**Multirotor survey drone with an 80 MHz ground-penetrating radar**

**Who needs it**
- Glaciologists, hydrologists and ice-road crews, who now drag radar sledges over snow, lake ice and crevasses. They want the same profile from a few metres up, without anyone on the ice.

**What it must do**
- Carry an 80 MHz radar with separate transmitting and receiving antennas.
- Carry other payloads of up to 6 kg on the same mount.
- Fly at least 15 minutes with the radar. The radar itself runs for a 10-hour field day on its own charge.
- Keep the radar's view clear of landing gear from 5 s after take-off.
- Land under control after the loss of any one motor or flight battery, and keep its position if one satellite receiver or inertial sensor fails.

**Size and mass**
- At most 15 kg at take-off with the radar.
- At most 1.9 m across when open.
- Without radar and legs, it fits into a case of 600 x 600 x 600 mm inside.
- At least 200 mm between the radar and level ground.
- Set up and packed without tools.

**Environment and standards**
- −25 to +35 °C, blown snow and meltwater; no flight in rain.
- Level landing at 3 g with full payload.
- Every battery at most 100 Wh, so that crews may take them on passenger aircraft.

**Volume and making**
- 40 a year.
- We and our usual suppliers cover machining, sheet metal, casting, extrusion, welding, polymer printing, moulding and forming, rubber, springs, finishing, and electronics assembly.

## Design

**What the brief means in newtons and watt-hours**

I budget 10 kg for the carrier and 3.2 kg for the radar: 13.2 kg. With 6 kg of payload it is 16 kg. The cases that size the structure are:
- Hover: 13.2 × 9.81 / 6 / cos 8° = 21.8 N per rotor, or 26.4 N with full payload.
- Peak thrust: 51 N per rotor.
- Landing: 16 kg at 3 g puts 235 N on each of two legs.

**1. Six rotors, not four**

Four 653 mm propellers would have the same disc area and fit the span, but a quadcopter with a dead motor cannot stay level without spinning. With six, the opposite rotor is slowed and four carry 32.7 N each on average, below the peak, though the heading may be lost. The propellers are 533 mm on a 1133 mm wheelbase. Each shaft leans 3° sideways, in turn to one side and the other, so the centres of neighbouring propellers are 562 or 571 mm apart. That leaves at least 29 mm between tips.

**2. Arms that fold down**

The hinges are 160 mm apart round the hub, so an arm swung level would lie across its neighbours. The arms therefore hang down. Thrust presses each arm root's heel on its bracket's back wall, so the lock only holds the arm's own weight.
- The moment is 51 N × 0.42 m = 21 N m. At the root's end the 28 × 1 mm aluminium 6061-T6 tube sees 34 MPa.
- The lock is a nylon knob that hooks over a hardened 5 mm pin and squeezes a rubber buffer by 0.8 mm. At 125 N/mm that is 100 N; the arm's weight takes about 49 N. At 3 g it takes 147 N, and the knob's slot stops it after 0.4 mm more.

Carbon arm tubes would save about 0.2 kg in all. Aluminium takes the rivets and clamps well, and the estimate of 14.2 kg is under 15 kg without carbon, though still to be weighed.

**3. Rotor drive**

The propeller takes 1.3 N m at 51 N and 4800 rpm, or 0.0255 N m per newton.

| Case | Needed | Motor gives |
|---|---|---|
| Hover with radar | 0.55 N m | 0.90 rated |
| Hover with 6 kg, 78 mm aft | 0.67 N m on average, 0.73 at the rear | 0.90 rated |
| Peak | 1.3 N m | 1.3 peak |

The motor is a bought 6013 stator and magnet ring, 130 rpm/V. A 6010 is rated at 0.70 N m, too little at the rear; its laminations stacked 13 mm high instead of 10 give 0.70 × 1.3 = 0.91 N m, for 0.25 kg more on all six arms. Peak current is 1.3 / 0.0735 = 17.7 A, through a 25 A controller and fuse. Two 688 bearings, 18 mm apart, carry the shaft, and a circlip under the lower one takes the thrust. Four screws clamp the nylon pod's roof between the motor and an aluminium plate.

**4. Six batteries under the 100 Wh rule**

One large pack could not travel. Each pack is 22.2 V × 4.5 Ah = 99.9 Wh. Two groups in series give 44.4 V, with three packs in parallel in each. If one pack drops out, a 100 A peak puts 50 A on each remaining pack of its group; the connectors take 60 A. The packs slide in between two hub plates 45 mm apart.

Hover needs 6 × 0.55 N m × 328 rad/s = 1.08 kW at the shafts, so about 1.47 kW from the packs at 75 % efficiency with avionics. Four fifths of 600 Wh lasts 19 to 20 minutes.

Cold can take 30 % of that, so in frost the packs go in warm. Each drone is to come with a padded box for its six packs, with a 12 V heating mat, a thermostat set to 25 °C and a thermal fuse; it isn't in the model yet. In 15 minutes at −25 °C a pack loses about 10 W × 900 s = 9 kJ, which cools its 0.6 kg by some 15 K; its own heat works against that.

**5. Legs that clear the radar**

Fixed skids would stay 240 mm below the dipoles, in their view. Each leg swings 72° outward instead, and its skid ends about 240 mm above the dipoles' axes.
- A crank of 32 mm and a link of 40 mm form a knee on each side of the leg. On the ground the crank stands 2.5° past dead centre, so weight presses it on a stop pin, not on the worm gear.
- The crank turns 213° at 10 rpm: 3.6 s.
- The level leg weighs about 1 N m at its hinge. There the link acts 41 mm from the leg's hinge and 25 mm from the crank's axis, so the crank needs 0.6 N m. The motor is rated at 1 N m. A spring helps.
- At 3 g the leg's moment is 235 N × 0.171 m = 40 N m. The links act at 51 mm and take about 400 N each. The 25 × 1 mm leg tube sees about 80 MPa.

**6. Radar slung between and behind the legs**

The antenna tubes are 530 mm apart, so that the skids pass between them with 12.5 mm at each end. A box 244 mm wide, centred, would run into legs hinged at 96 mm. It hangs 88 mm aft, with its face 37 mm behind the hinges' centre plane; the cranks reach 28 mm. About 2 kg there moves the centre of mass 13 mm aft, which the rotors trim with less than 1 N each.

The antenna tubes are extruded polycarbonate and their cross members PA6-GF30, because metal there would disturb the dipoles. PVC tubes would bend less, but turn brittle in deep cold; polycarbonate stays tough at −25 °C, and the tubes' free ends sag by less than 0.5 mm. A shoe on the box enters a receiver and is held by two hand screws. Two 12 mm rails hang on four dampers, each good for 150 N; the payload hangs 78 mm aft of their middle, and at 3 g puts 79 N on each rear one.

The radar draws about 10.8 W. One 94 Wh battery lasts 8.7 h, so there are two: 17 h.

**7. Navigation**

Three satellite receivers stand on folding masts. The flight controller and two further inertial units lie under the top cover.

**Making 40 a year**
- Pods, bays, pack cases, tees, antenna clips and the radar box: sintered PA12. No tooling, and clamps, latches and bosses come in one piece.
- Hub plates, retract beams, cranks and links: laser-cut aluminium, with fits reamed or drilled in jigs.
- Arm roots, brackets, leg sockets and cross bars: milled aluminium.
- Motor bases, bells, mast stems and bearing housings: turned.
- Tubes: sawn, then drilled or notched where needed.
- Blades: injection-moulded PA6-GF30, 240 of each hand a year, for stiffness and repeatable balance.
- Top cover: vacuum-formed PC-ABS over one male tool.
- Bought: motor parts, gear motors, bearings, cells, dampers, avionics, connectors and screws.

**Leads**

The packs plug straight into the distribution board. Two supply leads and a signal lead run to each pod through the arm, with a loop at the hinge that folding takes up. Six-core leads with in-line plugs serve the retracts. The satellite leads leave the cover through slit grommets, so no plug has to pass a hole.

**Order of assembly**
1. Brackets and distribution board on the lower plate.
2. Finished arms pinned in, then the bays set down over their plugs.
3. Leg sockets, cranks, beams, belly cover, legs, payload rails.
4. Upper plate with avionics, then locks and masts; top cover last.
5. Radar, propellers, packs.

For service, a pod's lid opens on three screws. The radar comes off before its front face is opened, since two of that face's screws lie behind the legs.

**Check against the brief**

| Target | Verdict |
|---|---|
| 80 MHz, separate antennas | To be tested: there are two dipoles, but each is 1.03 m long against a half wave of 1.87 m, so their resistors and matching must be worked out |
| 15 kg with radar | To be weighed: 13.2 kg is the budget, and an estimate piece by piece is nearer 14.2 kg |
| 6 kg payload | Met: the mount is 78 mm aft, so with a carrier of 11.1 kg the rear motors need (28.2 + 2.4) N × 0.0255 m = 0.78 N m in a steady hover, and are rated 0.90. With 6010 motors about 5.3 kg would be the limit, even on a 10 kg carrier |
| 15 min flight | Missed with cold packs, to be tested with packs from the heated box: about 19 estimated at 13.2 kg and 17.6 at 14.2 kg, but 17.6 × 0.7 = 12.3 if cold takes 30 %. Packs that go in at 25 °C must keep 86 % of their charge: 17.6 × 0.86 = 15.1 |
| Radar 10 h | Met: 17 h; about 12 h if cold takes 30 % |
| Gear clear in 5 s | Met: 3.6 s at full speed, slightly more because the crank slows before its stop |
| Loss of a motor | To be tested: 0.83 N m per rotor, or 0.90 at 14.2 kg, which is all that the motors are rated for; with the radar aft and a rear motor dead, the other rear one needs 0.94. With 6 kg of payload it is 17.1 × 9.81 / 4 / cos 8° = 42 N on average, but 47 N or 1.20 N m there, for a short time only. How long the windings bear that must be worked out, and the flight controller must land it turning, since tilt and heading can't both be balanced |
| Loss of a battery | To be tested: the 60 A connectors take the 50 A peak, but that is 11 C for the cells, which their supplier must confirm |
| Loss of a navigation sensor | To be tested: there are three of each, but the switch-over has to be shown in flight |
| 1.9 m open | Met: 1.67 m |
| 600 mm case | Met: about 545 mm at most |
| 200 mm under the radar | Met: 232 mm, less up to 5 mm of droop |
| No tools | To be tested: all is knobs, levers, collars, hand screws, latches, snap hooks and plugs, but fingers must turn the radar's 12 mm screw heads against their locking patch |
| 100 Wh | Met: 99.9 and 94 Wh |
| 3 g landing | To be tested: at 17.1 kg each leg takes 252 N, and its tube and skid see up to about 86 MPa, where 6061-T6 yields at 240. The nylon tees and the knees' pins are still to be worked out |
| Cold and snow | To be tested, with the boards coated and the plugs greased |

**Weak spots that stay open**
- The front antenna hangs on a long overhang and droops by 3 to 5 mm, which leaves 227 mm under it.
- The skids pass the antenna tubes with only 12.5 mm. The radar's sway on its dampers must be worked out, and the skids shortened if it takes up that gap.
- Pod lids and belly cover are vented, and the packs have open slits round their latches, so fine snow can enter. The speed controllers, the distribution board and the packs' protection boards must therefore be coated against meltwater (the model names this only for the packs), with their contacts masked, and the plugs on them and on the radio link get silicone grease before they are joined.

design.py (build123d, millimetres) builds the pieces and their assembly, and ends with product, the parts list, where each made piece names the folder of its shop programs. Its other words: bodies: what moves as one, the first standing still; joins: how the copies of a body hold; joints: a tree, each at 0 in the pose drawn; stops: copies that meet at the end of a range; loops: pins that close a linkage; followers: pushed along until they touch; springs: their two ends; cables: drawn only; order: each copy with the way it comes from, and how far; show: about six seconds of the product at work; bends: pressed aside as the other moves; limbs: a latch, tab or flap that bends as part of its piece; yearly: how many are made in a year; spec: the ratings, loads, sizes and flows of such a product; drives: what moves each axis; tools: tool points with their payload; balances: it walks, flies, swims or balances. Part 1 of 5:

FILE: design.py
"""Folding hexacopter that carries an 80 MHz ground-penetrating radar. The nose is toward -y."""

import functools
import math

from build123d import *


# ---- Screws: ISO metric coarse threads
PITCH = {2.5: 0.45, 3: 0.5, 4: 0.7, 5: 0.8}
CLEAR = {2.2: 2.5, 2.9: 3.2, 3: 3.4, 4: 4.5, 5: 5.5}
PILOT = {2.2: 1.7, 2.9: 2.3}  # for tapping screws in nylon
FINE = 0.75  # pitch of the mast collars and the power button
SMA_THREAD = (6.35, 25.4 / 36)  # 1/4-36 UNS
CLINCH_HOLE = 4.2  # for M3 self-clinching nuts and standoffs
EAR_HALF, EAR_SEAT, EAR_COUNTERBORE = 6, 3.6, 4.6  # the ears of the nylon clamps
BOARD = 1.6
SPRING_PIN_D, SPRING_PIN_L, SPRING_PIN_WALL, SPRING_PIN_CHAMFER, SPRING_PIN_SLOT = 2, 16, 0.4, 0.45, 0.24  # ISO 8752

PLATE, HUB_GAP, LOWER_Z = 2, 45, 492
DECK_Z = LOWER_Z + PLATE
UPPER_Z = DECK_Z + HUB_GAP
TOP_Z = UPPER_Z + PLATE
ARM_ANGLES = range(0, 360, 60)
BAY_ANGLES = range(30, 360, 60)
TONGUE_R, TONGUE_HALF = 196, 46  # the lower plate under each pack
NOTCH_R = 163.9  # its edge stops the folded arm
LOWER_WINDOW = (136, 68, 52)  # radius, length and width under each bay
DUCT_D = 50  # cable way through the lower plate
UPPER_ARM_EDGE, UPPER_BAY_EDGE = (148, 26), (160, 40)  # radius and half width
UPPER_WINDOW = (126, 42, 44)  # over the four side bays
UPPER_DUCTS = [(30, 52, 60, 8), (24, 22, 34, 58), (20, 24, 29, -60)]  # width, length, x, y; for the looms and for fingers on the arms' plugs
POWER_BOARD_APOTHEM, STANDOFF_R, STANDOFF_H = 85, 66, 8
ARM_PADS, ARM_PLUG_TOP = (69, 2.5), 11  # radius and half spacing of an arm's poles on the power board
THROTTLE_PLUG_R, LOOM_PLUG, PLUG_TOP = 60, (45, 12), 4.3
BELLY_PLUGS = {"lamp": (-4.8, -19), "radio": (4.4, -19), "retract": (14, -12)}

# ---- Arm hinge, measured from its pin
HINGE_R, HINGE_Z, DIHEDRAL, FOLD = 160, 501, 8, 95
PIN_D, PIN_HEAD, PIN_GROOVE, PIN_TIP = 4.97, (8, 1.5), (4, 0.8), 1.7
BUSH_BORE, BUSH_D, BUSH_L, BUSH_FLANGE, BUSH_T = 5, 7, 5, 11, 1
FORK_IN, FORK_OUT = 17, 22  # half widths of both kinds of bracket
KNUCKLE = FORK_IN - BUSH_T - 0.1  # half width of an arm root or a leg socket
BRACKET_BACK, BRACKET_FACE, BRACKET_NOSE = -23, -14, 7.5
BRACKET_FOOT, BRACKET_TOP = DECK_Z - HINGE_Z, UPPER_Z - HINGE_Z
BRACKET_MID = (BRACKET_BACK + BRACKET_FACE) / 2
BRACKET_WINDOW = (22, 26, 14)  # width, height, middle
BRACKET_SCREW_Y, BRACKET_THREAD = 16, 7.5
CATCH_D, CATCH_L, CATCH_DEEP = 5, 16, 7  # the hardened pin that the lock knob hooks over
ARM_AXIS = 22  # the tube's axis above the pin
ROOT_LUG, ROOT_SLEEVE, ROOT_END, ROOT_DUCT = 6.5, 21, 48, 22
GROMMET_T, GROMMET_HOLE, LEADS_Z = 5, 6.8, -1.5
LOCK_X, LOCK_Z, LOCK_PAD, LOCK_TURN = 12, 45, 18, 90
LOCK_PEG_R, LOCK_PEG_D, LOCK_SLOT, LOCK_SLOT_DEEP = 6, 2.4, 4.2, 2  # the stop of the open knob
KNOB_TAIL, KNOB_HEAD, KNOB_H, KNOB_FLOOR = 33, 10, 13, 7.4
KNOB_PLAY, KNOB_GROOVE, KNOB_WELL = 0.3, 9, 12.6  # on the screw; for the catch pin; for the wave washer
KNOB_DRAW, KNOB_SPARE = 0.8, 0.4  # the cam draws the knob so far along its slot, and so much of the slot is left
BUFFER_L, BUFFER_W, BUFFER_T, BUFFER_PLAY = 5, (6.4, 8.6), 5, 0.3  # 90 Shore A, about 125 N/mm; its widths at the screw and at its back
DETENT_AT, DETENT_D, DETENT_T, DETENT_ROOT, DETENT_BEND = (-20.9, -2.1), 2.4, 1, 7.5, 5  # a sprung finger under the knob
RIVET_X, RIVET_D = 36, 3.2
SHOULDER_D, SHOULDER_L, SHOULDER_M, SHOULDER_THREAD = 6, 8, 5, 6

WHEELBASE, TWIST = 1133, 3
ARM_D, TUBE_WALL, ARM_START = 28, 1, 8
ARM_SEAT = ARM_D + 0.1
BLADE_Z = 50.35  # the blades' plane above the tube's axis
ARM_L = round((WHEELBASE / 2 - HINGE_R + (ARM_AXIS + BLADE_Z) * math.sin(math.radians(DIHEDRAL))) / math.cos(math.radians(DIHEDRAL)))
POD_D, POD_BOTTOM, POD_TOP, POD_WALL, POD_ROOF = 72, -13, 9, 2.2, 3.5
POD_SEAT, POD_MOUTH, POD_SLEEVE_D, POD_DUCT = -50, -78, 33, 12
ARM_TUBE_L = ARM_L + POD_SEAT - ARM_START
POD_CLAMPS, POD_LUG = [(-73, -22), (-62, -19.5)], 6
POD_RIVET_X = -64  # this rivet sets the twist
LEAD_SLOT = (-24, 6, 13)  # way of the phase leads and their MR30 plug: place, length, width
LEAD_LINER, LEAD_PLAY = 1, 0.4  # its wall stands clear in the motor's notch
LID_D, LID_H, LID_SCREW_R, LID_SCREW_ANGLES = 67.2, 4, 30, (90, 210, 330)
LID_ROOM, LID_DISH, LID_SEAT, LID_VENTS = (53, 2), (50, 0.6), (5, 2), (8, 9, 24, 2.4)  # vents: count, radii, rib
ESC_D = 66
ESC_PLUGS = {"supply": (-9, 0), "phases": (7.5, -5), "signal": (-26.5, -8.3)}  # the middles of their pins
XT30_PITCH, MR30_PITCH, FLAT_PLUG = 5, 3.5, (13, 2.6)  # both lie on the board: length, and height of the leads
MOTOR_PLATE_D, MOTOR_PLATE_T = 48, 2  # the motor's screws clamp the roof between this plate and the base
MOTOR_PILOT = (20, 2.5)  # diameter and length: it centres the motor and ends clear of the plate
ANTENNA_X, ANTENNA = 180, (17, 6, 98)
ANTENNA_BOSS = 21

# ---- Outrunner 6013
MOTOR_SCREWS = [(16 * math.cos(math.radians(a)), 16 * math.sin(math.radians(a))) for a in range(45, 360, 90)]
BEARING_BORE, BEARING_D, BEARING_W = 8, 16, 5  # 688ZZ
BEARING_Z, BEARING_SEAT, JOURNAL = (10.5, 28.5), BEARING_D + 0.02, BEARING_BORE + 0.005  # outer rings bonded, inner rings on k5
STATOR_D, STATOR_BORE, STATOR_Z, STATOR_H, SLOTS, POLES = 60, 21, 19, 13, 24, 28
MAGNET_D, MAGNET_Z, MAGNET_H, AIR_GAP = 64.5, 18, 15, 0.3
BELL_D, BELL_Z, BELL_ROOF, BELL_RIM, BELL_TOP, BELL_HUB = 66.5, 15, 37, 40, 44, 34
BELL_VENTS = (6, 19.5, 28.5, 5)
SHAFT_SEAT, SHAFT_HEAD = 10, (12, 2)
SHIM, CIRCLIP_T, CIRCLIP_GROOVE = 0.5, 0.8, (7.6, 0.9)
BASE_D, BASE_FLANGE, BASE_HUB, BASE_HUB_TOP, BASE_LIP = 55, 11.5, 39, 14.5, 13.6
SPACER_D, SPACER_BORE, INNER_SPACER_D = 15.9, 13.6, 10.5

# ---- Folding propeller 533 x 178
PROP_D, BLADE_PIVOT, BLADE_FOLD = 533, 16, 100
BLADE_EYE, BLADE_T, POST_D = 9, 4.5, 6
HUB_PLATE, HUB_PILLAR_Y, HUB_PILLAR_D, BLADE_CAP = 2.5, 12, 9, 2
WASHER_T, WAVE_GAP = 1.6, 0.6
HUB_H = HUB_PLATE + WASHER_T + BLADE_T + WAVE_GAP
BLADE_LAND = 0.8  # at the leading and trailing edges
BLADE_CAMBER = 0.045  # of the chord
BLADE_ROWS = [  # distance from the pivot, leading edge, trailing edge, angle, thickness; 51 N and 1.3 N m at 4800 rpm
    (17, BLADE_EYE, -BLADE_EYE, 0, BLADE_T), (29, 10, -14, 14, 4.2), (42, 12, -25, 23, 3.8), (56, 14, -31, 22, 3.5),
    (90, 16, -33, 16, 3), (130, 15, -30, 12, 2.5), (170, 13, -25, 9.5, 2.1), (210, 10, -19, 8, 1.7), (238, 6, -14, 7, 1.4),
    (PROP_D / 2 - BLADE_PIVOT, 0, -10, 6.5, 1.2)]
PROP_HEADINGS = (285, 140, 40, 255, 320, 217)

# ---- Flight packs, measured from the mouth of the bay
BAY_R, BAY_L, BAY_HALF, BAY_WALL, BAY_FLOOR = 186, 100, 44, 1.6, 2.2
BAY_LUG = (-36, 47.5)
PACK_L, PACK_PLAY, PACK_WALL, PACK_CAP = 92, 0.3, 1.5, 12
PACK_HALF = BAY_HALF - BAY_WALL - PACK_PLAY
PACK_Z = (BAY_FLOOR, HUB_GAP - BAY_WALL - 2 * PACK_PLAY)
PACK_MID = HUB_GAP / 2
CELLS_W, CELLS_H = 77.8, 33.2  # six pouches lie flat, on tape; the 4.4 above them is room to swell by 13 %
CELL_PAD, CELL_PAD_X, CELL_PAD_Y = (70, 8, 6), -48, 31.5  # soft strips near the side walls, where the pouches swell least
LATCH_L, LATCH_HALF, LATCH_CATCH, LATCH_PLAY, LATCH_BARB, LATCH_BEND = 15, 7, -4, 0.5, 1.3, 8
PACK_KEY = 4  # both upper corners are cut, so that a pack enters only the right way up
PLUG_W, PLUG_H, PLUG_BLADES, PLUG_FACE, PLUG_L = 30, 10, (24, 3, 5), -PACK_L - 4, 16
PLUG_TAIL_X, PLUG_TAIL_Y, PLUG_TAIL_D, PLUG_HOLE = 11, 8, 2.6, 3  # its solder tails, behind its face and aside
PLUG_Z = STANDOFF_H - PLATE + BOARD + PLUG_H / 2  # it lies on the power board
GAUGE_YS, GAUGE_BAR, BUTTON_Y, BUTTON_D = (-27, -17.5, -8, 1.5), (2.6, 11), 22, 16
BUTTON_ROOT, BUTTON_TONGUE, BUTTON_BEND, GAUGE_BOARD_X = 5, (8, 0.8), 2, 4  # the button springs on a tongue

# ---- Covers and avionics
COVER_PLAN = [(40, -125), (88, -55), (88, 36), (46, 76)]  # its right half
COVER_SKIRT, COVER_H, COVER_INSET, COVER_WALL, COVER_FLANGE = 19, 40, 28, 1.5, 10
COVER_BROW, COVER_SLOPE = -48, 14  # the flat facet that falls from the top toward the nose: where it starts, and its angle
COVER_STEPS, COVER_STEP_R, COVER_DRAFT = [(44, -100), (57, -82)], 5, 5  # the inner corners of the two steps in each front flank
COVER_SCREWS = [(-28, -130.5), (28, -130.5), (-77, 54), (77, 54)]
COVER_EXITS = [(8, -124), (30, 75), (-30, 75)]  # a slot for each GNSS lead, open to the rim, so that no plug has to pass
EXIT_W, EXIT_Z, EXIT_NIP, EXIT_T, GNSS_LEAD = 8, 7, 0.3, 5, 3  # the slot's width and centre, its grommet's nip and thickness, the lead
CONTROLLER, CONTROLLER_Y = (64, 42, 20), 22
IMU, IMU_X, IMU_Y = (34, 27, 20), 18, -58
SHELF_HALF, SHELF_FOOT, SHELF_H, SHELF_W, SHELF_T, SHELF_SCREW = 39, 57, 10, 32, 1, 50
BELLY_H, BELLY_HALF, BELLY_Y, BELLY_NOSE, BELLY_WALL = 25, 52, (-60, 60), (25, -165), 1.6
BELLY_SCREWS, BELLY_SEAT = [(x, y) for x in (-46, 46) for y in (-54, 54)], 2.5
BELLY_SLOT = (17, -25, 13, 6)  # x, y, width, length
RADIO, RADIO_Y, LAMP_Z = (68, 48, 20), 6.5, -9

# ---- GNSS masts, measured from the pivot; they fold toward their +x
MAST_PLACES = [(0, -150, 270), (56, 97, 90), (-56, 97, 90)]  # x, y, way of folding
MAST_Z, MAST_FOLD, MAST_PIN = 560, 90, 2.5
FOOT_D, FOOT_W, FOOT_PEG_Y, FOOT_SHOULDER, FOOT_SPIGOT = 14, 36, 12, 6, (10, 10)
TONGUE_R_MAST, TONGUE_T, STEM_SHOULDER, STEM_D, STEM_TOP = 3, 4, 11.5, 7, 72
STEM_THREAD, COLLAR_D, COLLAR_TOP, COLLAR_TURNS = 8, 13, 21, 8
STEM_FLANGE, STEM_RELIEF = (9.5, 2), (6.9, 1.5)  # the flange keeps the collar on its thread
MAST_ROD_D, MAST_ROD_Z = 5, (58, 131)
PUCK_D, PUCK_Z, PUCK_H = 60, 133, 14

# ---- Legs, measured from the pivot: x outward, z up along the tube
SPLAY, LEG_SWING, LEG_X, LEG_Z, LEG_OFFSET = 22.5, 72, 96, 474, -18
LEG_D, SKID_D, SKID_L, PAD_D, PAD_L, PAD_END = 25, 20, 452, 28, 36, 4
LEG_L = (LEG_Z - PAD_D / 2 + LEG_OFFSET * math.sin(math.radians(SPLAY))) / math.cos(math.radians(SPLAY))
SOCKET_EYE, SOCKET_NECK, SOCKET_NECK_Z, SOCKET_SEAT, SOCKET_END, SLEEVE_D = 7, 16, (-60, -10), -86, -118, 31
CLAMP_X, CLAMP_EAR, CLAMP_HALF, SLIT = 19, 23.5, 7, 1.2  # the lever clamps, from the tube's axis
SOCKET_CLAMP_Z, SLIT_SAW, SLIT_END = -110, 40, -104
SLIT_SAW_X = LEG_OFFSET + CLAMP_EAR + 5
LINK_PIN, LEG_SEAT = (-23, -79), LEG_D + 0.05
TEE_TOP, TEE_SEAT, TEE_HALF, TEE_D, TEE_CLAMP_Z, TEE_SCREW = 40, 14, 36, 26, 34, (31, 14.5)
LEG_KEY_D, LEG_KEY_L, LEG_NOTCH = 3, 6, (3.1, 4.5)  # a pin in the socket and a rib in the tee set the skid's heading
LEG_TUBE_L = round(LEG_L - TEE_SEAT + SOCKET_SEAT, 1)
COLLAR_Z, COLLAR_EYE, HOOK_L, HOOK_R, HOOK_WIRE = -268, 21, 24, 4.7, 1.6
SPRING_D, SPRING_WIRE, SPRING_COIL = 6, 0.85, (11, 86)  # the coil as it is stretched with the leg down

# ---- Retracts, measured from the pivot: x outward, z upright
SLAB_X, SLAB_Z, SLAB_NOSE, SLAB_HALF = (-14, 22), (10, LOWER_Z - LEG_Z), (32, 10), 31.5
SLAB_SCREWS, SIDE_SCREWS, SLAB_THREAD = [(x, y) for x in (-10, 18) for y in (-27, 27)], [(-4, 13.5), (12, 13.5)], 7
ANCHOR, ANCHOR_D, ANCHOR_SLOT = (27.5, 13.5), 3, 6
BEAM_T, BEAM_TOP, BEAM_UNDER, BEAM_END = 4, SLAB_Z[1] - 0.3, 0, (66, 7, -38)
CRANK_AXIS, CRANK_L, LINK_L, LINK_T = (49, -22), 32, 40, 5
CRANK_HUB, LINK_END, GEAR_SHAFT, GEAR_FLAT = 7.5, 5, 6, 5.5
KNEE_D, KNEE_THREAD, KNEE_PLAY = 5, 4, 0.5
STOP_R, STOP_D, STOP_L = 20, 4, 12  # the pins that end the crank's swing
CRANK_BORE, LINK_BORE, LINK_JOURNAL = GEAR_SHAFT + 0.02, KNEE_D + 0.03, GEAR_SHAFT - 0.05
CRANK_BUSH, IDLER_BUSH = (GEAR_SHAFT, 8, 4, 12), (8, 10, 5.5, 15)  # bore, outside, length, flange
HOUSING_D, HOUSING_L, HOUSING_FLANGE, HOUSING_SCREW_R, HOUSING_SCREW_ANGLES = 16, 14, (30, 3), 11.5, (60, 180, 300)  # of the idle crank's bearing
LINK_Y = KNUCKLE + WASHER_T + 0.1
CRANK_Y = LINK_Y + LINK_T + KNEE_PLAY
GEARBOX_HOLES = [(x, y) for x in (-25, 8) for y in (-9, 9)]  # of the 46 x 32 worm gear motor
MOTOR_TILT, ENCODER_END = 12, -73  # the motor's inner end rises clear of the payload rail
STUB_JOURNAL, STUB_COLLAR, STUB_GROOVE = IDLER_BUSH[0] - 0.05, 11, (6, 0.8)
INLINE_PLUG, INLINE_PLUG_AT = (16, 9, 7), (52, -76, 452)

# ---- Payload rails and radar mount
RAIL_X, RAIL_Z, RAIL_D, RAIL_FRONT, RAIL_L = 76, 437, 12, -112, 254
RAIL_SEAT = RAIL_D + 0.02
DAMPER_Y, DAMPER_D, DAMPER_H, DAMPER_STUD, RAIL_RING = 100, 22, 40, 12, 8.5
MOUNT_Y, BAR_Y, BAR_W, BAR_Z, BAR_EAR, BAR_SCREW_X = 78, 56, 10, (-2, 8), 16, 18
RECEIVER_HALF, RECEIVER_L, RECEIVER_Z = 25, 2 * BAR_Y + BAR_W, (428, 440)
SHOE_W, SHOE_L, SHOE_H, SHOE_R, GRIP_Z, GRIP_THREAD, GRIP_L = 30, 78, 12, 5, 434, 12, 30
SHOE_SCREWS = [(x, y) for x in (-9, 9) for y in (-24, 24)]
SHOE_POCKET, SHOE_SEAT, SHOE_COUNTERBORE, SHOE_LEAD, GRIP_SEAT, GRIP_GAP = (22, 32), 7, 6, 1.5, 5.1, 1

# ---- Radar, measured from the middle of the box's floor
BOX_Z, BOX_HALF, BOX_H, BOX_WALL, BOX_FLANGE = 290, 122, 138, 2.2, 15.5
BOX_Y = 88  # the box hangs behind the legs, with room to sway on its dampers
FACE_T, FACE_RIM, GASKET, GASKET_SET = 3, 16.4, 3, 2  # the screws draw the rim down on the box, and its groove squeezes the gasket by a third
GASKET_IN, GASKET_PLAY = (10.5, 14.5), 0.4  # its edges, from the box's skin: it runs inside the screws
FACE_SCREW_X, FACE_SCREW_IN = BOX_HALF - 7, 7
FACE_SCREWS = [(FACE_SCREW_X * i / 2, FACE_SCREW_IN + (BOX_H - 2 * FACE_SCREW_IN) * j / 3)
               for j in range(4) for i in range(-2, 3) if j in (0, 3) or abs(i) == 2]  # the upper one on each side lies behind a leg
WELL_HALF, WELL_Z, WELL_DEEP = 43, (35, 103), 39
WELL_PLUG_X, WELL_PLUG_H, WELL_PLUG_IN = 20, 10, 2  # it stands on the main board, off centre, so that a battery mates only one way up
BOX_DEPTH = BOARD + 2 * (WELL_PLUG_H + WELL_DEEP - WELL_PLUG_IN - GASKET_SET)
DOOR_HALF, DOOR_Z, DOOR_T, DOOR_PIN_Z, DOOR_PIN_D = 53.5, (15, 116), 8, 112, 2
DOOR_PIN_L = 2 * DOOR_HALF - 1
DOOR_KNUCKLES, DOOR_KNUCKLE_W, DOOR_KNOBS = (-35, 0, 35), 17, [(-31, 25), (31, 25)]
DOOR_PAD, DOOR_FLOOR, DOOR_SWING = (98, 74, 8), 2.8, 90
MAIN_BOARD, MAIN_BOARD_Z = (140, 104), 69
MAIN_BOARD_HOLES = [(x, y) for x in (-62, 62) for y in (-47, 47)]
JACKS, POWER_BUTTON, STUB_AT = [(-64, -22), (70, 22), (-83, -22)], (86, -22), (58, -14)  # transmit, receive, GNSS
BUTTON_GUARD = (17.6, 10)  # width and height of the hood behind the power button
MAIN_PADS = {"jacks": [(-60, -30), (60, -30), (-60, -10)], "button": (61, -12), "wi-fi": (56, 32)}
BUTTON_PLUG = (2, 7)  # pitch and height
RADAR_GNSS, RADAR_GNSS_Y = (36, 36, 12), 130

RADAR_L, SEPARATION = 1040, 530
AERIAL_Z, AERIAL_D, AERIAL_WALL, AERIAL_CAP, AERIAL_SCREW_X, FEED_HOLE = 255, 45, 1.5, 5, 508, 8
MEMBER_X, MEMBER, MEMBER_L, MEMBER_SCREW_Y, HANGER_SCREW_Y = 102, (14, 9), 560, 34, 30
HANGER_W, HANGER_JAW_W, HANGER_WRAP, HANGER_PEG, HANGER_CHEEK = 22, 14, 26, 4, 7  # both jaws reach 26 degrees under the tube's middle
HANGER_WALL, HANGER_TAPER, HANGER_NIP = 3.4, 1.8, 0.3  # the jaws thicken toward their roots, and press on the tube
HANGER_BLOCK, HANGER_RELIEF, HANGER_ROOT = (-17, 15), 4, 45  # the block's lower outer corner; the gap that frees the inner jaw up to this angle
FEED_JACK, FEED_HEAD = (7, 2.5, 3.7, 7.5), (9, 5)  # SMB: width and height of the jack's foot and barrel, and of the plug's head
FEED_JACK_PINS = (5.08, 1.7)  # pitch and hole
FEED_CLIP_W, FEED_CLIP_T, FEED_SCREW_LEAN = 12, 1.5, 30
FEED_NUT_D, FEED_NUT_HEAD, FEED_NUT_THREAD = 5, (8, 0.8), (-3.2, -6.9)  # a rivet nut in the thin wall
DIPOLE_X, DIPOLE_W, DIPOLE_PIN_X, FEED_BOARD_L = (28, 514), 30, 35, 80
DIPOLE_FLOAT, DIPOLE_GUIDE = 3, 6  # room at each tip, where the tube shrinks 1.5 more than the strip at -30 C; the tip's length between the ribs
FOAM_XS, FOAM_T = (48, 300), 5

UP = (Align.CENTER, Align.CENTER, Align.MIN)
CUT, KEEP = Mode.SUBTRACT, Mode.INTERSECT
X, Y, Z = Vector(1, 0, 0), Vector(0, 1, 0), Vector(0, 0, 1)
SIDE = Plane(origin=(0, 0, 0), x_dir=X, z_dir=-Y)  # sketches in x and z


# ================================================================ Features

def sin(angle):
    return math.sin(math.radians(angle))


def cos(angle):
    return math.cos(math.radians(angle))


def swung(point, angle):
    """A point of the plane, turned about the origin."""
    return point[0] * cos(angle) - point[1] * sin(angle), point[0] * sin(angle) + point[1] * cos(angle)


def both(half):
    return -half, half


def block(x, y, z, mode=Mode.ADD):
    """A box between three pairs of limits."""
    with Locations(tuple((a + b) / 2 for a, b in (x, y, z))):
        Box(*(abs(b - a) for a, b in (x, y, z)), mode=mode)


def boss(d, start, way, length, mode=Mode.ADD):
    with Locations(Plane(start, z_dir=way)):
        Cylinder(d / 2, length, align=UP, mode=mode)


def hole(d, start, way, depth, lead=0.0):
    """A hole from start along way, with a lead-in chamfer if one is given."""
    boss(d, start, way, depth, CUT)
    if lead:
        with Locations(Plane(start, z_dir=way)):
            Cone(d / 2 + lead, d / 2, lead, align=UP, mode=CUT)


def tapped(d, start, way, depth):
    """A blind thread, drilled three pitches deeper."""
    hole(d, start, way, depth)
    hole(d - PITCH[d], start, way, depth + 3 * PITCH[d])


def outline(corners, plane=Plane.XY):
    """A sketch through (x, y) corners; a third number rounds that corner."""
    with BuildSketch(plane) as sketch:
        Polygon(*[c[:2] for c in corners], align=None)
        for x, y, radius in (c for c in corners if len(c) > 2):
            fillet(sketch.vertices().sort_by_distance((x, y, 0))[0], radius)
    return sketch.sketch


def prism(corners, plane, start, end, mode=Mode.ADD):
    extrude(outline(corners, plane.offset(start)), end - start, dir=plane.z_dir, mode=mode)


def rounded(width, length, radius, plane, start, end, centre=(0, 0), mode=Mode.ADD):
    """A prism on a rectangle with round corners."""
    corners = [(centre[0] + i * width / 2, centre[1] + j * length / 2, radius) for i, j in ((-1, -1), (1, -1), (1, 1), (-1, 1))]
    prism(corners, plane, start, end, mode)


def turned(profile, mode=Mode.ADD):
    """Revolves (diameter, z) corners about z."""
    revolve(outline([(c[0] / 2, *c[1:]) for c in profile], SIDE), Axis.Z, mode=mode)


def hexagon(flats, start, way, length, mode=Mode.ADD):
    prism([swung((flats / 2 / cos(30), 0), a) for a in ARM_ANGLES], Plane(start, z_dir=way), 0, length, mode)


def vents(count, inner, outer, rib, z):
    """A sketch of sector windows between ribs."""
    with BuildSketch(Plane.XY.offset(z)) as sketch:
        Circle(outer)
        Circle(inner, mode=CUT)
        with PolarLocations(outer, count):
            Rectangle(2 * outer, rib, mode=CUT)
        fillet(sketch.vertices(), 1.6)
    return sketch.sketch


def tube(d, wall, length):
    turned([(d - 2 * wall, 0), (d, 0), (d, length), (d - 2 * wall, length)])


def inset(corners, by):
    """The corners of a convex, anticlockwise outline, moved inward."""
    moved = []
    for a, b, c in zip(corners[-1:] + corners, corners, corners[1:] + corners[:1]):
        n, m = (Z.cross(Vector(q) - Vector(p)).normalized() for p, q in ((a, b), (b, c)))
        corner = Vector(b) + (n + m) * (by / (1 + n.dot(m)))
        moved.append((corner.X, corner.Y))
    return moved


# ================================================================ Hub

LOWER_OUTLINE = [(*swung(p, a), 5) for a in BAY_ANGLES for p in (
    ((NOTCH_R - TONGUE_HALF * sin(30)) / cos(30), -TONGUE_HALF), (TONGUE_R, -TONGUE_HALF),
    (TONGUE_R, TONGUE_HALF), ((NOTCH_R - TONGUE_HALF * sin(30)) / cos(30), TONGUE_HALF))]
UPPER_OUTLINE = [(*swung((r, side * half), a + turn), 6) for a in ARM_ANGLES
                 for turn, (r, half) in ((0, UPPER_ARM_EDGE), (30, UPPER_BAY_EDGE)) for side in (-1, 1)]
STANDOFFS = [swung((STANDOFF_R, 0), a) for a in BAY_ANGLES]
BRACKET_HOLES = [swung((HINGE_R + BRACKET_MID, y), a) for a in ARM_ANGLES for y in both(BRACKET_SCREW_Y)]
CATCH_HOLES = [swung((HINGE_R + BRACKET_MID, 0), a) for a in ARM_ANGLES]
BAY_HOLES = [swung((BAY_R + BAY_LUG[0], y), a) for a in BAY_ANGLES for y in both(BAY_LUG[1])]
SLAB_HOLES = [swung((LEG_X + x, y), a) for a in (0, 180) for x, y in SLAB_SCREWS]
DAMPER_HOLES = [(x, y) for x in both(RAIL_X) for y in both(DAMPER_Y)]
SHELF_HOLES = [(x, IMU_Y) for x in both(SHELF_SCREW)]
FOOT_PEG_HOLES = [(x + dx, y) for x, y, _ in MAST_PLACES for dx in both(FOOT_PEG_Y)]


def window(r, length, width, angle):
    """A lightening window that narrows toward the hub's middle."""
    corners = [(r - length / 2, -width / 4), (r + length / 2, -width / 2), (r + length / 2, width / 2), (r - length / 2, width / 4)]
    return [(*swung(p, angle), 8) for p in corners]


def make_lower_plate():
    with BuildPart() as plate:
        prism(LOWER_OUTLINE, Plane.XY, 0, PLATE)
        for angle in BAY_ANGLES:
            prism(window(*LOWER_WINDOW, angle), Plane.XY, 0, PLATE, CUT)
        for d, spots in ((DUCT_D, [(0, 0)]), (CLEAR[3], BRACKET_HOLES + SLAB_HOLES), (CLEAR[2.9], BAY_HOLES),
                         (CLEAR[4], DAMPER_HOLES), (CLINCH_HOLE, STANDOFFS + BELLY_SCREWS)):
            with Locations(*spots):
                Hole(d / 2)
    return plate.part


def make_upper_plate():
    with BuildPart() as plate:
        prism(UPPER_OUTLINE, Plane.XY, 0, PLATE)
        for angle in (30, 150, 210, 330):
            prism(window(*UPPER_WINDOW, angle), Plane.XY, 0, PLATE, CUT)
        for width, length, x, y in UPPER_DUCTS:
            for side in (-1, 1):
                rounded(width, length, 6, Plane.XY, 0, PLATE, (side * x, y), CUT)
        for d, spots in ((CLEAR[3], BRACKET_HOLES + FOOT_PEG_HOLES + [p[:2] for p in MAST_PLACES]), (CLEAR[CATCH_D], CATCH_HOLES),
                         (CLINCH_HOLE, COVER_SCREWS + SHELF_HOLES)):
            with Locations(*spots):
                Hole(d / 2)
    return plate.part


PACK_PAD_R = BAY_R + PLUG_FACE - PLUG_TAIL_X
POWER_BOARD_OUTLINE = [swung((POWER_BOARD_APOTHEM / cos(30) - 6, y), a) for a in ARM_ANGLES for y in both(6 / math.tan(math.radians(30)))]


def make_power_board():
    with BuildPart() as board:
        prism(POWER_BOARD_OUTLINE, Plane.XY, 0, BOARD)
        with Locations(*STANDOFFS):
            Hole(CLEAR[2.9] / 2)
        with Locations(*[swung((PACK_PAD_R, y), a) for a in BAY_ANGLES for y in both(PLUG_TAIL_Y)]):
            Hole(PLUG_HOLE / 2)
    return board.part


def cover_form(by):
    """The top cover's solid form, by so much inside its skin."""
    plan = COVER_PLAN + [(-x, y) for x, y in reversed(COVER_PLAN)]
    lean = math.atan2(COVER_INSET - 2, COVER_H - COVER_SKIRT)
    levels = [(0, by, 16), (COVER_SKIRT - by * 0.4, 2 + by, 14), (COVER_H - by, COVER_INSET + by * math.tan(math.pi / 4 - lean / 2), 10)]
    with BuildPart() as form:
        loft([outline([(*p, radius - by) for p in inset(plan, inward)], Plane.XY.offset(z)) for z, inward, radius in levels], ruled=True)
        creases = [e for e in form.edges() if e.bounding_box().size.Z < 0.01 and e.center().Z > 1]
        fillet(creases, 5 - by)
        split(bisect_by=Plane((0, COVER_BROW, COVER_H), z_dir=Z * cos(COVER_SLOPE) - Y * sin(COVER_SLOPE)).offset(-by), keep=Keep.BOTTOM)
        for x, y in COVER_STEPS:
            for side in (-1, 1):
                loft([outline([(side * (x - grow), y + grow, COVER_STEP_R + grow), (side * (x - grow), y - 50), (side * (x + 50), y - 50), (side * (x + 50), y + grow)], Plane.XY.offset(z))
                      for z in (0, COVER_H) for grow in [by + z * math.tan(math.radians(COVER_DRAFT))]], ruled=True, mode=CUT)
    return form.part


def cover_rim():
    return [(*p, 16 + COVER_FLANGE) for p in inset(COVER_PLAN + [(-x, y) for x, y in reversed(COVER_PLAN)], -COVER_FLANGE)]


def make_top_cover():
    skin, room = cover_form(0), cover_form(COVER_WALL)
    with BuildPart() as cover:
        prism(cover_rim(), Plane.XY, 0, COVER_WALL)
        add(skin)
        add(room, mode=CUT)
        for x, y in COVER_SCREWS:
            hole(CLEAR[3], (x, y, 0), Z, COVER_WALL)
        for x, y in COVER_EXITS:
            rounded(EXIT_W, 2 * EXIT_Z + EXIT_W, EXIT_W / 2 - 0.01, SIDE, *(-y + reach for reach in both(COVER_FLANGE + EXIT_T)), (x, 0), CUT)
    return cover.part


def make_cover_grommet():
    """Stands on the upper plate with its foot at y = 0. The lead is pressed in through its slit, and the cover's slot squeezes it shut."""
    half = EXIT_W / 2 + EXIT_NIP
    with BuildPart() as grommet:
        block(both(half), (0, EXIT_Z), (0, EXIT_T))
        boss(2 * half, (0, EXIT_Z, 0), Z, EXIT_T)
        hole(GNSS_LEAD, (0, EXIT_Z, 0), Z, EXIT_T)
        block(both(0.25), (EXIT_Z, EXIT_Z + half), (0, EXIT_T), CUT)
    return grommet.part


def make_sensor_shelf():
    """The bent bracket of the two extra inertial units."""
    t, r = SHELF_T, SHELF_T
    upper = [(SHELF_FOOT, t), (SHELF_HALF, t, r), (SHELF_HALF, SHELF_H, r + t)]
    under = [(SHELF_HALF - t, SHELF_H - t, r), (SHELF_HALF - t, 0, r + t), (SHELF_FOOT, 0)]
    left = [(-c[0], *c[1:]) for c in reversed(under + upper)]
    with BuildPart() as shelf:
        prism(upper + left + under, SIDE, *both(SHELF_W / 2))
        for x in both(SHELF_SCREW):
            hole(CLEAR[3], (x, 0, 0), Z, t)
    return shelf.part


def make_belly_cover():
    """Hangs under the lower plate, with the radio link inside and the status lamp in its nose."""
    nose, tip = BELLY_NOSE
    front, rear = BELLY_Y
    with BuildPart() as cover:
        for by, mode in ((0, Mode.ADD), (BELLY_WALL, CUT)):
            right = [(nose - by, tip + by, 4 - by), (nose - by, front + by, 4 + by), (BELLY_HALF - by, front + by, 6 - by), (BELLY_HALF - by, rear - by, 6 - by)]
            prism(right + [(-x, y, r) for x, y, r in reversed(right)], Plane.XY, by - BELLY_H, 0, mode)
        rounded(80, 70, 5, Plane.XY, -BELLY_H, BELLY_WALL - BELLY_H, (0, tip + 45))  # the accessory ledge
        for x, y in BELLY_SCREWS:
            boss(10, (x, y, 0), -Z, BELLY_H - 1)
            hole(CLEAR[3], (x, y, 0), -Z, BELLY_SEAT)
            hole(6.6, (x, y, -BELLY_SEAT), -Z, BELLY_H)
        for side in (-1, 1):  # the beams pass through
            block(both(BELLY_HALF), (side * (SLAB_HALF - 0.5), side * (SLAB_HALF + BEAM_T + 0.5)), (BEAM_UNDER - SLAB_Z[1] - 0.5, 0), CUT)
        block(both(8), (tip, tip + BELLY_WALL), (LAMP_Z - 1.7, LAMP_Z + 1.7), CUT)
        block(both(BELLY_HALF), both(5), (-7, 0), CUT)  # ways for the antenna leads
        for x in both(BELLY_SLOT[0]):  # and for the retracts' leads with their plugs
            rounded(*BELLY_SLOT[2:], 2, Plane.XY, -BELLY_H, BELLY_WALL - BELLY_H, (x, BELLY_SLOT[1]), CUT)
        for y in range(-15, 45, 10):  # cooling slots
            block((-43, -37), (y, y + 3), (-BELLY_H, BELLY_WALL - BELLY_H), CUT)
            block((37, 43), (y, y + 3), (-BELLY_H, BELLY_WALL - BELLY_H), CUT)
    return cover.part


# ================================================================ Flight packs

def make_bay():
    inner, roof = BAY_HALF - BAY_WALL, HUB_GAP - BAY_WALL
    with BuildPart() as bay:
        prism([(0, -BAY_HALF), (0, BAY_HALF), (5 - BAY_L, BAY_HALF), (-BAY_L, BAY_HALF - 5), (-BAY_L, 5 - BAY_HALF), (5 - BAY_L, -BAY_HALF)], Plane.XY, 0, HUB_GAP)
        prism([(0, -inner), (0, inner), (6 - BAY_L, inner), (2.5 - BAY_L, inner - 3.5), (2.5 - BAY_L, 3.5 - inner), (6 - BAY_L, -inner)], Plane.XY, BAY_FLOOR, roof, CUT)
        rounded(86, 66, 6, Plane.XY, 0, BAY_FLOOR, (-52, 0), CUT)
        rounded(68, 66, 6, Plane.XY, roof, HUB_GAP, (-62, 0), CUT)
        rounded(36, 24, 5, SIDE, *both(BAY_HALF), (-68, PACK_MID), CUT)
        block((LATCH_CATCH - 7, LATCH_CATCH), both(BAY_HALF), (PACK_MID - LATCH_HALF - 1, PACK_MID + LATCH_HALF + 1), CUT)
        block((-BAY_L, -PACK_L + 2), both(PLUG_W / 2 + 0.5), (0, PLUG_Z + PLUG_H / 2 + 0.5), CUT)  # it comes down over its plug
        for side in (-1, 1):
            key = PACK_KEY + PACK_PLAY
            prism([(side * inner, roof), (side * (inner - key), roof), (side * inner, roof - key)], Plane.YZ, 6 - BAY_L, 0)
            for x, y in SLAB_SCREWS[1::2]:  # room for the heads of a leg bracket's screws
                r, aside = swung((LEG_X + x, y), -BAY_ANGLES[0])
                hole(8, (r - BAY_R, side * aside, 0), Z, BAY_FLOOR)
            x, y = BAY_LUG[0], side * BAY_LUG[1]
            boss(7.6, (x, y, 0), Z, 11)
            block((x - 3.8, x + 3.8), (side * BAY_HALF, y), (0, 11))
            hole(PILOT[2.9], (x, y, 0), Z, 9.5)
    return bay.part


def pack_section(by):
    """The pack's keyed outline in y and z, by so much inside its skin."""
    low, high = PACK_Z
    right = [(PACK_HALF, low), (PACK_HALF, high - PACK_KEY), (PACK_HALF - PACK_KEY, high)]
    corners = inset(right + [(-y, z) for y, z in reversed(right)], by)
    return [(*p, 3 - by if p[1] < PACK_MID else 1) for p in corners]


def make_pack_case():
    inner = PACK_HALF - PACK_WALL
    with BuildPart() as case:
        prism(pack_section(0), Plane.YZ, -PACK_L, 0)
        chamfer(case.faces().sort_by(Axis.X)[0].edges(), 0.8)
        prism(pack_section(PACK_WALL), Plane.YZ, PACK_WALL - PACK_L, 0, CUT)
        block((-PACK_L, PACK_WALL - PACK_L), both(PLUG_W / 2 + 0.3), (PLUG_Z - PLUG_H / 2 - 0.3, PLUG_Z + PLUG_H / 2 + 0.3), CUT)
        for z in (PACK_MID - LATCH_HALF - 1, PACK_MID + LATCH_HALF):  # these slits free the two latches
            block((-LATCH_L, 0), both(PACK_HALF), (z, z + 1), CUT)
        hook = LATCH_CATCH - LATCH_PLAY
        latch = [(-12, inner), (9, inner), (9, BAY_HALF + 0.6), (1, BAY_HALF + 0.6), (1, PACK_HALF), (hook, PACK_HALF),
                 (hook, PACK_HALF + LATCH_BARB), (hook - 0.8, PACK_HALF + LATCH_BARB), (hook - 5.5, PACK_HALF), (-12, PACK_HALF)]
        for side in (-1, 1):
            prism([(x, side * y) for x, y in latch], Plane.XY, PACK_MID - LATCH_HALF, PACK_MID + LATCH_HALF)
    return case.part


CELLS_TOP = PACK_Z[0] + PACK_WALL + CELLS_H


def make_cell_pad():
    """Open-cell foam that holds the cells down and gives way as they swell."""
    with BuildPart() as pad:
        Box(*CELL_PAD, align=UP)
    return pad.part


def gauge(play, start, end, mode):
    """The four charge lamps and the power button."""
    for y in GAUGE_YS:
        rounded(GAUGE_BAR[0] + play, GAUGE_BAR[1] + play, 0.8, Plane.YZ, start, end, (y, PACK_MID), mode)
    boss(BUTTON_D + play, (start, BUTTON_Y, PACK_MID), X, end - start, mode)


def make_pack_cap():
    low, high = PACK_Z[0] + PACK_WALL + 0.1, PACK_Z[1] - PACK_WALL - 0.1
    with BuildPart() as cap:
        rounded(2 * BAY_HALF, HUB_GAP - 2, 4, Plane.YZ, 0, PACK_CAP, (0, PACK_MID))
        fillet(cap.faces().sort_by(Axis.X)[-1].edges(), 1.5)
        block((-4, 0), both(37), (low, high))  # the spigot that is bonded into the case
        block((-4, PACK_CAP - 2), both(35.5), (low + PACK_WALL, high - PACK_WALL), CUT)
        block((-4, PACK_CAP - 2), both(BAY_HALF), (PACK_MID - LATCH_HALF - 1, PACK_MID + LATCH_HALF + 1), CUT)
        gauge(0.4, PACK_CAP - 2, PACK_CAP, CUT)
    return cap.part


def make_light_guide():
    """Only the plate of the four lamps is bonded. The button stands on a free tongue, and its rim keeps it in the cap."""
    back, (wide, thick) = PACK_CAP - 3, BUTTON_TONGUE
    with BuildPart() as guide:
        rounded(32 + BUTTON_ROOT, 20, 3, Plane.YZ, back, back + 1, ((BUTTON_ROOT - 32) / 2, PACK_MID))
        block((back, back + thick), (BUTTON_ROOT, BUTTON_Y), (PACK_MID - wide / 2, PACK_MID + wide / 2))
        boss(BUTTON_D + 2, (back, BUTTON_Y, PACK_MID), X, thick)
        gauge(0, back, PACK_CAP, Mode.ADD)
        hole(BUTTON_D - 4, (PACK_CAP, BUTTON_Y, PACK_MID), -X, 0.6)  # the button's dish
    return guide.part


# ================================================================ Arms

def make_arm_bracket():
    width, height, middle = BRACKET_WINDOW
    with BuildPart() as bracket:
        prism([(BRACKET_BACK, BRACKET_FOOT), (BRACKET_NOSE, BRACKET_FOOT, 3), (BRACKET_NOSE, 5, 6), (BRACKET_FACE + 3, BRACKET_TOP, 2), (BRACKET_BACK, BRACKET_TOP)],
              SIDE, *both(FORK_OUT))
        block((BRACKET_FACE, BRACKET_NOSE), both(FORK_IN), (BRACKET_FOOT, BRACKET_TOP), CUT)
        rounded(width, height, 5.5, Plane.YZ, BRACKET_BACK, BRACKET_FACE, (0, middle), CUT)
        hole(BUSH_BORE, (0, FORK_OUT, 0), -Y, 2 * FORK_OUT, 0.3)
        for y in both(BRACKET_SCREW_Y):
            tapped(3, (BRACKET_MID, y, BRACKET_TOP), -Z, BRACKET_THREAD)
            tapped(3, (BRACKET_MID, y, BRACKET_FOOT), Z, BRACKET_THREAD)
        hole(CATCH_D - 0.02, (BRACKET_MID, 0, BRACKET_TOP), -Z, CATCH_DEEP, 0.3)
        hole(CATCH_D - 0.2, (BRACKET_MID, 0, BRACKET_TOP), -Z, CATCH_DEEP + 1)
    return bracket.part


def hinge_pin_groove():
    """Where the clip's groove starts and ends below the pin's head."""
    return -2 * FORK_OUT - 0.1, -2 * FORK_OUT - 0.1 - PIN_GROOVE[1]


def make_hinge_pin():
    head, high = PIN_HEAD
    start, end = hinge_pin_groove()
    with BuildPart() as pin:
        turned([(0, high), (head - 0.6, high), (head, high - 0.3), (head, 0), (PIN_D, 0), (PIN_D, start), (PIN_GROOVE[0], start), (PIN_GROOVE[0], end),
                (PIN_D, end), (PIN_D, end - PIN_TIP + 0.5), (PIN_D - 1, end - PIN_TIP), (0, end - PIN_TIP)])
    return pin.part


LOCK_SLOT_ENDS = (180 - LOCK_TURN + 2 * math.degrees(math.asin((LOCK_SLOT - LOCK_PEG_D) / 4 / LOCK_PEG_R)), 180)
ROOT_UNDER, ROOT_OVER, ROOT_PAD, ROOT_D = ARM_AXIS - KNUCKLE, ARM_AXIS + KNUCKLE, LOCK_X - LOCK_PAD / 2, 2 * KNUCKLE - 0.4
ROOT_HEEL = [((BRACKET_FACE + z * sin(DIHEDRAL)) / cos(DIHEDRAL), z) for z in (ROOT_OVER, ROOT_OVER - 10)]
ROOT_SIDE = [(ROOT_END, LOCK_Z), (ROOT_PAD, LOCK_Z), (ROOT_PAD, ROOT_OVER, 5.1), *ROOT_HEEL, (-ROOT_LUG, ROOT_UNDER), (-ROOT_LUG, -ROOT_LUG, ROOT_LUG - 0.1),
             (ROOT_LUG, -ROOT_LUG, ROOT_LUG - 0.1), (ROOT_LUG, ROOT_UNDER, 5.1), (ROOT_END, ROOT_UNDER)]
ROOT_FRONT = [(-KNUCKLE, -ROOT_LUG), (KNUCKLE, -ROOT_LUG), (KNUCKLE, ARM_AXIS + 5, KNUCKLE), (LOCK_PAD / 2, LOCK_Z), (-LOCK_PAD / 2, LOCK_Z), (-KNUCKLE, ARM_AXIS + 5, KNUCKLE)]


def make_arm_root():
    """Thrust presses its heel on the bracket; its throat meets the lower plate when the arm hangs."""
    with BuildPart() as root:
        prism(ROOT_SIDE, SIDE, *both(KNUCKLE))
        prism(ROOT_FRONT, Plane.YZ, 2 * BRACKET_FACE, ROOT_SLEEVE, KEEP)
        boss(ROOT_D, (ROOT_SLEEVE, 0, ARM_AXIS), X, ROOT_END - ROOT_SLEEVE)
        hole(ARM_SEAT, (ROOT_END, 0, ARM_AXIS), -X, ROOT_END - ARM_START, 0.4)
        hole(ROOT_DUCT, (ARM_START, 0, ARM_AXIS), -X, 25)
        hole(BUSH_D, (0, KNUCKLE, 0), -Y, 2 * KNUCKLE, 0.3)
        hole(SHOULDER_M, (LOCK_X, 0, LOCK_Z), -Z, LOCK_Z - ARM_AXIS)
        hole(RIVET_D + 0.1, (RIVET_X, 0, LOCK_Z), -Z, LOCK_Z - ARM_AXIS)
        with BuildSketch(Plane.XY.offset(LOCK_Z)):
            with BuildLine(mode=Mode.PRIVATE) as way:
                CenterArc((LOCK_X, 0), LOCK_PEG_R, LOCK_SLOT_ENDS[0], LOCK_SLOT_ENDS[1] - LOCK_SLOT_ENDS[0])
            SlotArc(way.wire(), LOCK_SLOT)
        extrude(amount=-LOCK_SLOT_DEEP, mode=CUT)
    return root.part


def make_cable_grommet():
    """Squeezed into the arm root, it grips the leads where they leave the hinge's loop. It is slit, so that it goes over leads that have their plugs."""
    with BuildPart() as grommet:
        Cylinder(ROOT_DUCT / 2 + 0.2, GROMMET_T, align=UP)
        hole(GROMMET_HOLE, (LEADS_Z, 0, 0), Z, GROMMET_T)
        block((LEADS_Z, ROOT_DUCT), both(0.4), (0, GROMMET_T), CUT)
    return grommet.part


CATCH_TOP = swung((BRACKET_MID, BRACKET_TOP - CATCH_DEEP + CATCH_L), -DIHEDRAL)  # as the arm sees it
KNOB_GROOVE_H = CATCH_TOP[1] - LOCK_Z + 1


BUFFER_BACK = SHOULDER_D / 2 - KNOB_DRAW + BUFFER_L


def knob_slot(width, z):
    """A sketch of the knob's bore, or of its well, which let it float along its length."""
    with BuildSketch(Plane.XY.offset(z)) as sketch:
        with Locations(((KNOB_SPARE - KNOB_DRAW) / 2, 0)):
            SlotCenterToCenter(KNOB_DRAW + KNOB_SPARE, width)
    return sketch.sketch

def make_lock_knob():
    """Its tail points to the hub. The flat wall of a groove under it slides over the catch pin up to dead centre, and draws the arm's heel tight
    against the buffer's spring. There the groove's end stops it, and the bump of a sprung finger clicks past the pin."""
    lean = math.tan(math.radians(DIHEDRAL))
    wall = CATCH_TOP[0] - LOCK_X - (CATCH_TOP[1] - LOCK_Z) * lean - CATCH_D / 2 / cos(DIHEDRAL)
    bump_x, bump_y = DETENT_AT
    half = [(KNOB_HEAD + 1, 5, 3), (0, KNOB_HEAD, 12), (-22, KNOB_HEAD - 0.5, 12), (-KNOB_TAIL - 1, 6, 4)]
    with BuildPart() as knob:
        prism(half + [(x, -y, r) for x, y, r in reversed(half)], Plane.XY, 0, KNOB_H)
        prism([(KNOB_HEAD + 2, 0), (KNOB_HEAD + 2, KNOB_H), (-24, KNOB_H, 10), (-KNOB_TAIL - 2, KNOB_H - 4), (-KNOB_TAIL - 2, 0)], SIDE, *both(KNOB_HEAD + 1), KEEP)
        fillet(knob.edges().filter_by(lambda edge: edge.bounding_box().min.Z > KNOB_H / 2 and edge.bounding_box().size.Y < KNOB_HEAD), 1.5)
        groove = [(wall + KNOB_GROOVE, 0), (wall + KNOB_GROOVE, KNOB_GROOVE_H), (wall + KNOB_GROOVE_H * lean, KNOB_GROOVE_H), (wall, 0)]  # its wall leans with the pin
        prism(groove, SIDE, -CATCH_D / 2, KNOB_HEAD, CUT)
        block((bump_x - DETENT_D / 2 - 0.3, wall + KNOB_GROOVE), (0, DETENT_ROOT), (0, KNOB_GROOVE_H), CUT)
        block((bump_x, bump_x + DETENT_T), (bump_y, DETENT_ROOT), (0, KNOB_GROOVE_H - 0.6))
        boss(DETENT_D, (bump_x, bump_y, 0), Z, KNOB_GROOVE_H - 0.6)
        extrude(knob_slot(SHOULDER_D + KNOB_PLAY, 0), KNOB_H, mode=CUT)
        extrude(knob_slot(KNOB_WELL, KNOB_FLOOR), KNOB_H, mode=CUT)
        block((0, BUFFER_BACK), both(BUFFER_W[1] / 2 + BUFFER_PLAY), (0, BUFFER_T + 2 * BUFFER_PLAY), CUT)
        for x in (-9.4, -13, -16.6):
            rounded(2.4, 6, 1, Plane.XY, KNOB_H - 2, KNOB_H, (x, 0), CUT)
        boss(LOCK_PEG_D, (-LOCK_PEG_R, 0, 0), -Z, LOCK_SLOT_DEEP - 0.3)
    return knob.part


def make_lock_buffer():
    """The lock's spring, between the knob and its screw. It pulls with 63 to 137 N as the nylon's sizes stray; the arm's weight takes 49. Its waist leaves room to bulge."""
    front, back = (width / 2 for width in BUFFER_W)
    half = [(0, front), (BUFFER_BACK - 2.5, front), (BUFFER_BACK - 1.5, back), (BUFFER_BACK, back)]
    with BuildPart() as buffer:
        prism([(x, -y) for x, y in half] + half[::-1], Plane.XY, 0, BUFFER_T)
        hole(SHOULDER_D, (-KNOB_DRAW, 0, 0), Z, BUFFER_T)
        block((0, 1), both(back), (0, BUFFER_T), CUT)
    return buffer.part


ARM_HOLES = [(x - ARM_START, Vector(swung((1, 0), a))) for x, angles in ((RIVET_X, (0, 180)), (ARM_L + POD_RIVET_X, (TWIST, 180 - TWIST))) for a in angles]


def make_arm_tube():
    """One way up it twists the pod to the left, the other way to the right."""
    with BuildPart() as arm:
        tube(ARM_D, TUBE_WALL, ARM_TUBE_L)
        for z, way in ARM_HOLES:
            hole(RIVET_D + 0.1, (0, 0, z), way, ARM_D)
    return arm.part


LID_HOLES = [swung((LID_SCREW_R, 0), a) for a in LID_SCREW_ANGLES]
ESC_Z, POD_RIVET_Z = POD_BOTTOM + LID_H, POD_SLEEVE_D / 2 + 0.2


def make_pod():
    roof = POD_TOP - POD_ROOF
    with BuildPart() as pod:
        turned([(0, POD_BOTTOM), (POD_D - 1.6, POD_BOTTOM), (POD_D, POD_BOTTOM + 1.5), (POD_D, POD_TOP, 2.5), (0, POD_TOP)])
        boss(POD_SLEEVE_D, (POD_MOUTH, 0, 0), X, POD_SEAT - POD_MOUTH)
        with BuildSketch(Plane.YZ.offset(POD_SEAT)):
            Circle(POD_SLEEVE_D / 2)
        for x, wide, high, z in ((POD_SEAT + 6, 32, 26, -0.5), (POD_SEAT + 13, 31, 18, -2), (POD_SEAT + 20, 32, 17, -2)):
            with BuildSketch(Plane.YZ.offset(x)):
                with Locations((0, z)):
                    Ellipse(wide / 2, high / 2)
        loft()
        prism([(POD_MOUTH, -12), (POD_MOUTH, -27.5, 3), (POD_MOUTH + 17, -25, 8), (POD_SEAT + 2, -13), (POD_SEAT + 2, -12)], SIDE, *both(POD_LUG))
        hole(POD_D - 2 * POD_WALL, (0, 0, POD_BOTTOM), Z, roof - POD_BOTTOM)
        for x, y in LID_HOLES:
            boss(8, (x * 1.02, y * 1.02, ESC_Z + BOARD), Z, roof - ESC_Z - BOARD)
            hole(PILOT[2.2], (x, y, ESC_Z + BOARD), Z, 9)
        boss(8, (POD_RIVET_X, 0, 0), Z, POD_RIVET_Z)
        hole(RIVET_D + 0.2, (POD_RIVET_X, 0, 0), Z, POD_RIVET_Z)
        hole(ARM_SEAT, (POD_MOUTH, 0, 0), X, POD_SEAT - POD_MOUTH, 0.6)
        hole(POD_DUCT, (POD_SEAT, 0, -1), X, 20)
        block((POD_MOUTH, POD_SEAT - 2), both(SLIT / 2), (-30, -10), CUT)
        for x, z in POD_CLAMPS:
            hole(CLEAR[3], (x, -POD_LUG, z), Y, 2 * POD_LUG)
            hole(6, (x, -POD_LUG, z), -Y, 8)
            hole(4, (x, POD_LUG, z), -Y, 4)  # for a heat-set insert
            hole(6, (x, POD_LUG, z), Y, 8)
        hole(MOTOR_PILOT[0] + 0.4, (0, 0, roof), Z, POD_ROOF)
        for x, y in MOTOR_SCREWS:
            hole(CLEAR[3], (x, y, roof), Z, POD_ROOF)
        rounded(LEAD_SLOT[1] + 2 * LEAD_LINER, LEAD_SLOT[2] + 2 * LEAD_LINER, 3, Plane.XY, POD_TOP, BASE_FLANGE + 0.5, (LEAD_SLOT[0], 0))  # lines the motor's notch
        rounded(*LEAD_SLOT[1:], 2, Plane.XY, roof, BASE_FLANGE + 0.5, (LEAD_SLOT[0], 0), CUT)
        extrude(lamp_window(0.15), 6, mode=CUT)
    return pod.part


def lamp_window(play):
    """The window of the navigation lamp, in the pod's outer wall."""
    corners = [(i * (4 + play), j * (6 + play), 1) for i, j in ((-1, -1), (1, -1), (1, 1), (-1, 1))]
    return outline(corners, Plane((POD_D / 2 - 3.2, 0, -1), x_dir=Y, z_dir=X))


def make_pod_lens():
    with BuildPart() as lens:
        extrude(lamp_window(0), 4)
        turned([(POD_D - 2 * POD_WALL, -10), (POD_D, -10), (POD_D, 10), (POD_D - 2 * POD_WALL, 10)], KEEP)
    return lens.part


def make_pod_lid():
    room, deep = LID_ROOM
    with BuildPart() as lid:
        turned([(0, 0), (LID_D - 1, 0), (LID_D, 0.5), (LID_D, LID_H), (room, LID_H), (room, LID_H - deep), (0, LID_H - deep)])
        hole(LID_DISH[0], (0, 0, 0), Z, LID_DISH[1])
        extrude(vents(*LID_VENTS, 0), LID_H, dir=Z, mode=CUT)
        for x, y in LID_HOLES:
            hole(CLEAR[2.2], (x, y, 0), Z, LID_H)
            hole(LID_SEAT[0], (x, y, 0), Z, LID_SEAT[1])
    return lid.part


def make_speed_controller():
    with BuildPart() as board:
        Cylinder(ESC_D / 2, BOARD, align=UP)
        with Locations(*LID_HOLES):
            Hole(CLEAR[2.2] / 2)
    return board.part


MOTOR_PLATE_Z, MOTOR_COUNTERSINK = POD_TOP - POD_ROOF - MOTOR_PLATE_T, 6.7


def motor_plate_plan():
    with BuildSketch() as sketch:
        Circle(MOTOR_PLATE_D / 2)
        Circle(BEARING_D / 2, mode=CUT)
        with Locations((LEAD_SLOT[0], 0)):
            RectangleRounded(*LEAD_SLOT[1:], 2, mode=CUT)
    return sketch.sketch


def make_motor_plate():
    """Lies under the pod's roof and spreads the pull of the motor's screws over the nylon, at about 4 MPa."""
    with BuildPart() as plate:
        extrude(motor_plate_plan(), MOTOR_PLATE_T)
        for x, y in MOTOR_SCREWS:
            hole(CLEAR[3], (x, y, 0), Z, MOTOR_PLATE_T, (MOTOR_COUNTERSINK - CLEAR[3]) / 2)
    return plate.part


def ear_holes(middle, way):
    """For a tapping screw that is driven along way across a slit."""
    hole(CLEAR[2.2], middle, -way, EAR_SEAT)
    hole(EAR_COUNTERBORE, Vector(middle) - way * EAR_SEAT, -way, 2 * EAR_HALF)
    hole(PILOT[2.2], middle, way, EAR_HALF)


def split_ring(d, width, reach):
    """A slit collar about z for a tube of d, with ears toward -x for a tapping screw at reach."""
    boss(d + 5, (0, 0, -width / 2), Z, width)
    prism([(-d / 2, -width / 2), (-reach - 4, -width / 2, 3.5), (-reach - 4, width / 2, 3.5), (-d / 2, width / 2)], SIDE, *both(EAR_HALF))
    hole(d + 0.1, (0, 0, -width / 2), Z, width)
    block((-reach - 4, 0), both(SLIT / 2), both(width / 2), CUT)
    ear_holes((-reach, 0, 0), Y)


def make_antenna_clip():
    with BuildPart() as clip:
        block((ARM_D / 2, ANTENNA_BOSS), both(6), both(ANTENNA[0] / 2))
        split_ring(ARM_D, ANTENNA[0], ARM_D / 2 + 5)
        hole(PILOT[2.2], (ANTENNA_BOSS, 0, 0), -X, 6)
    return clip.part


# ================================================================ Motors and propellers

BEARING_TOP = BEARING_Z[1] + BEARING_W
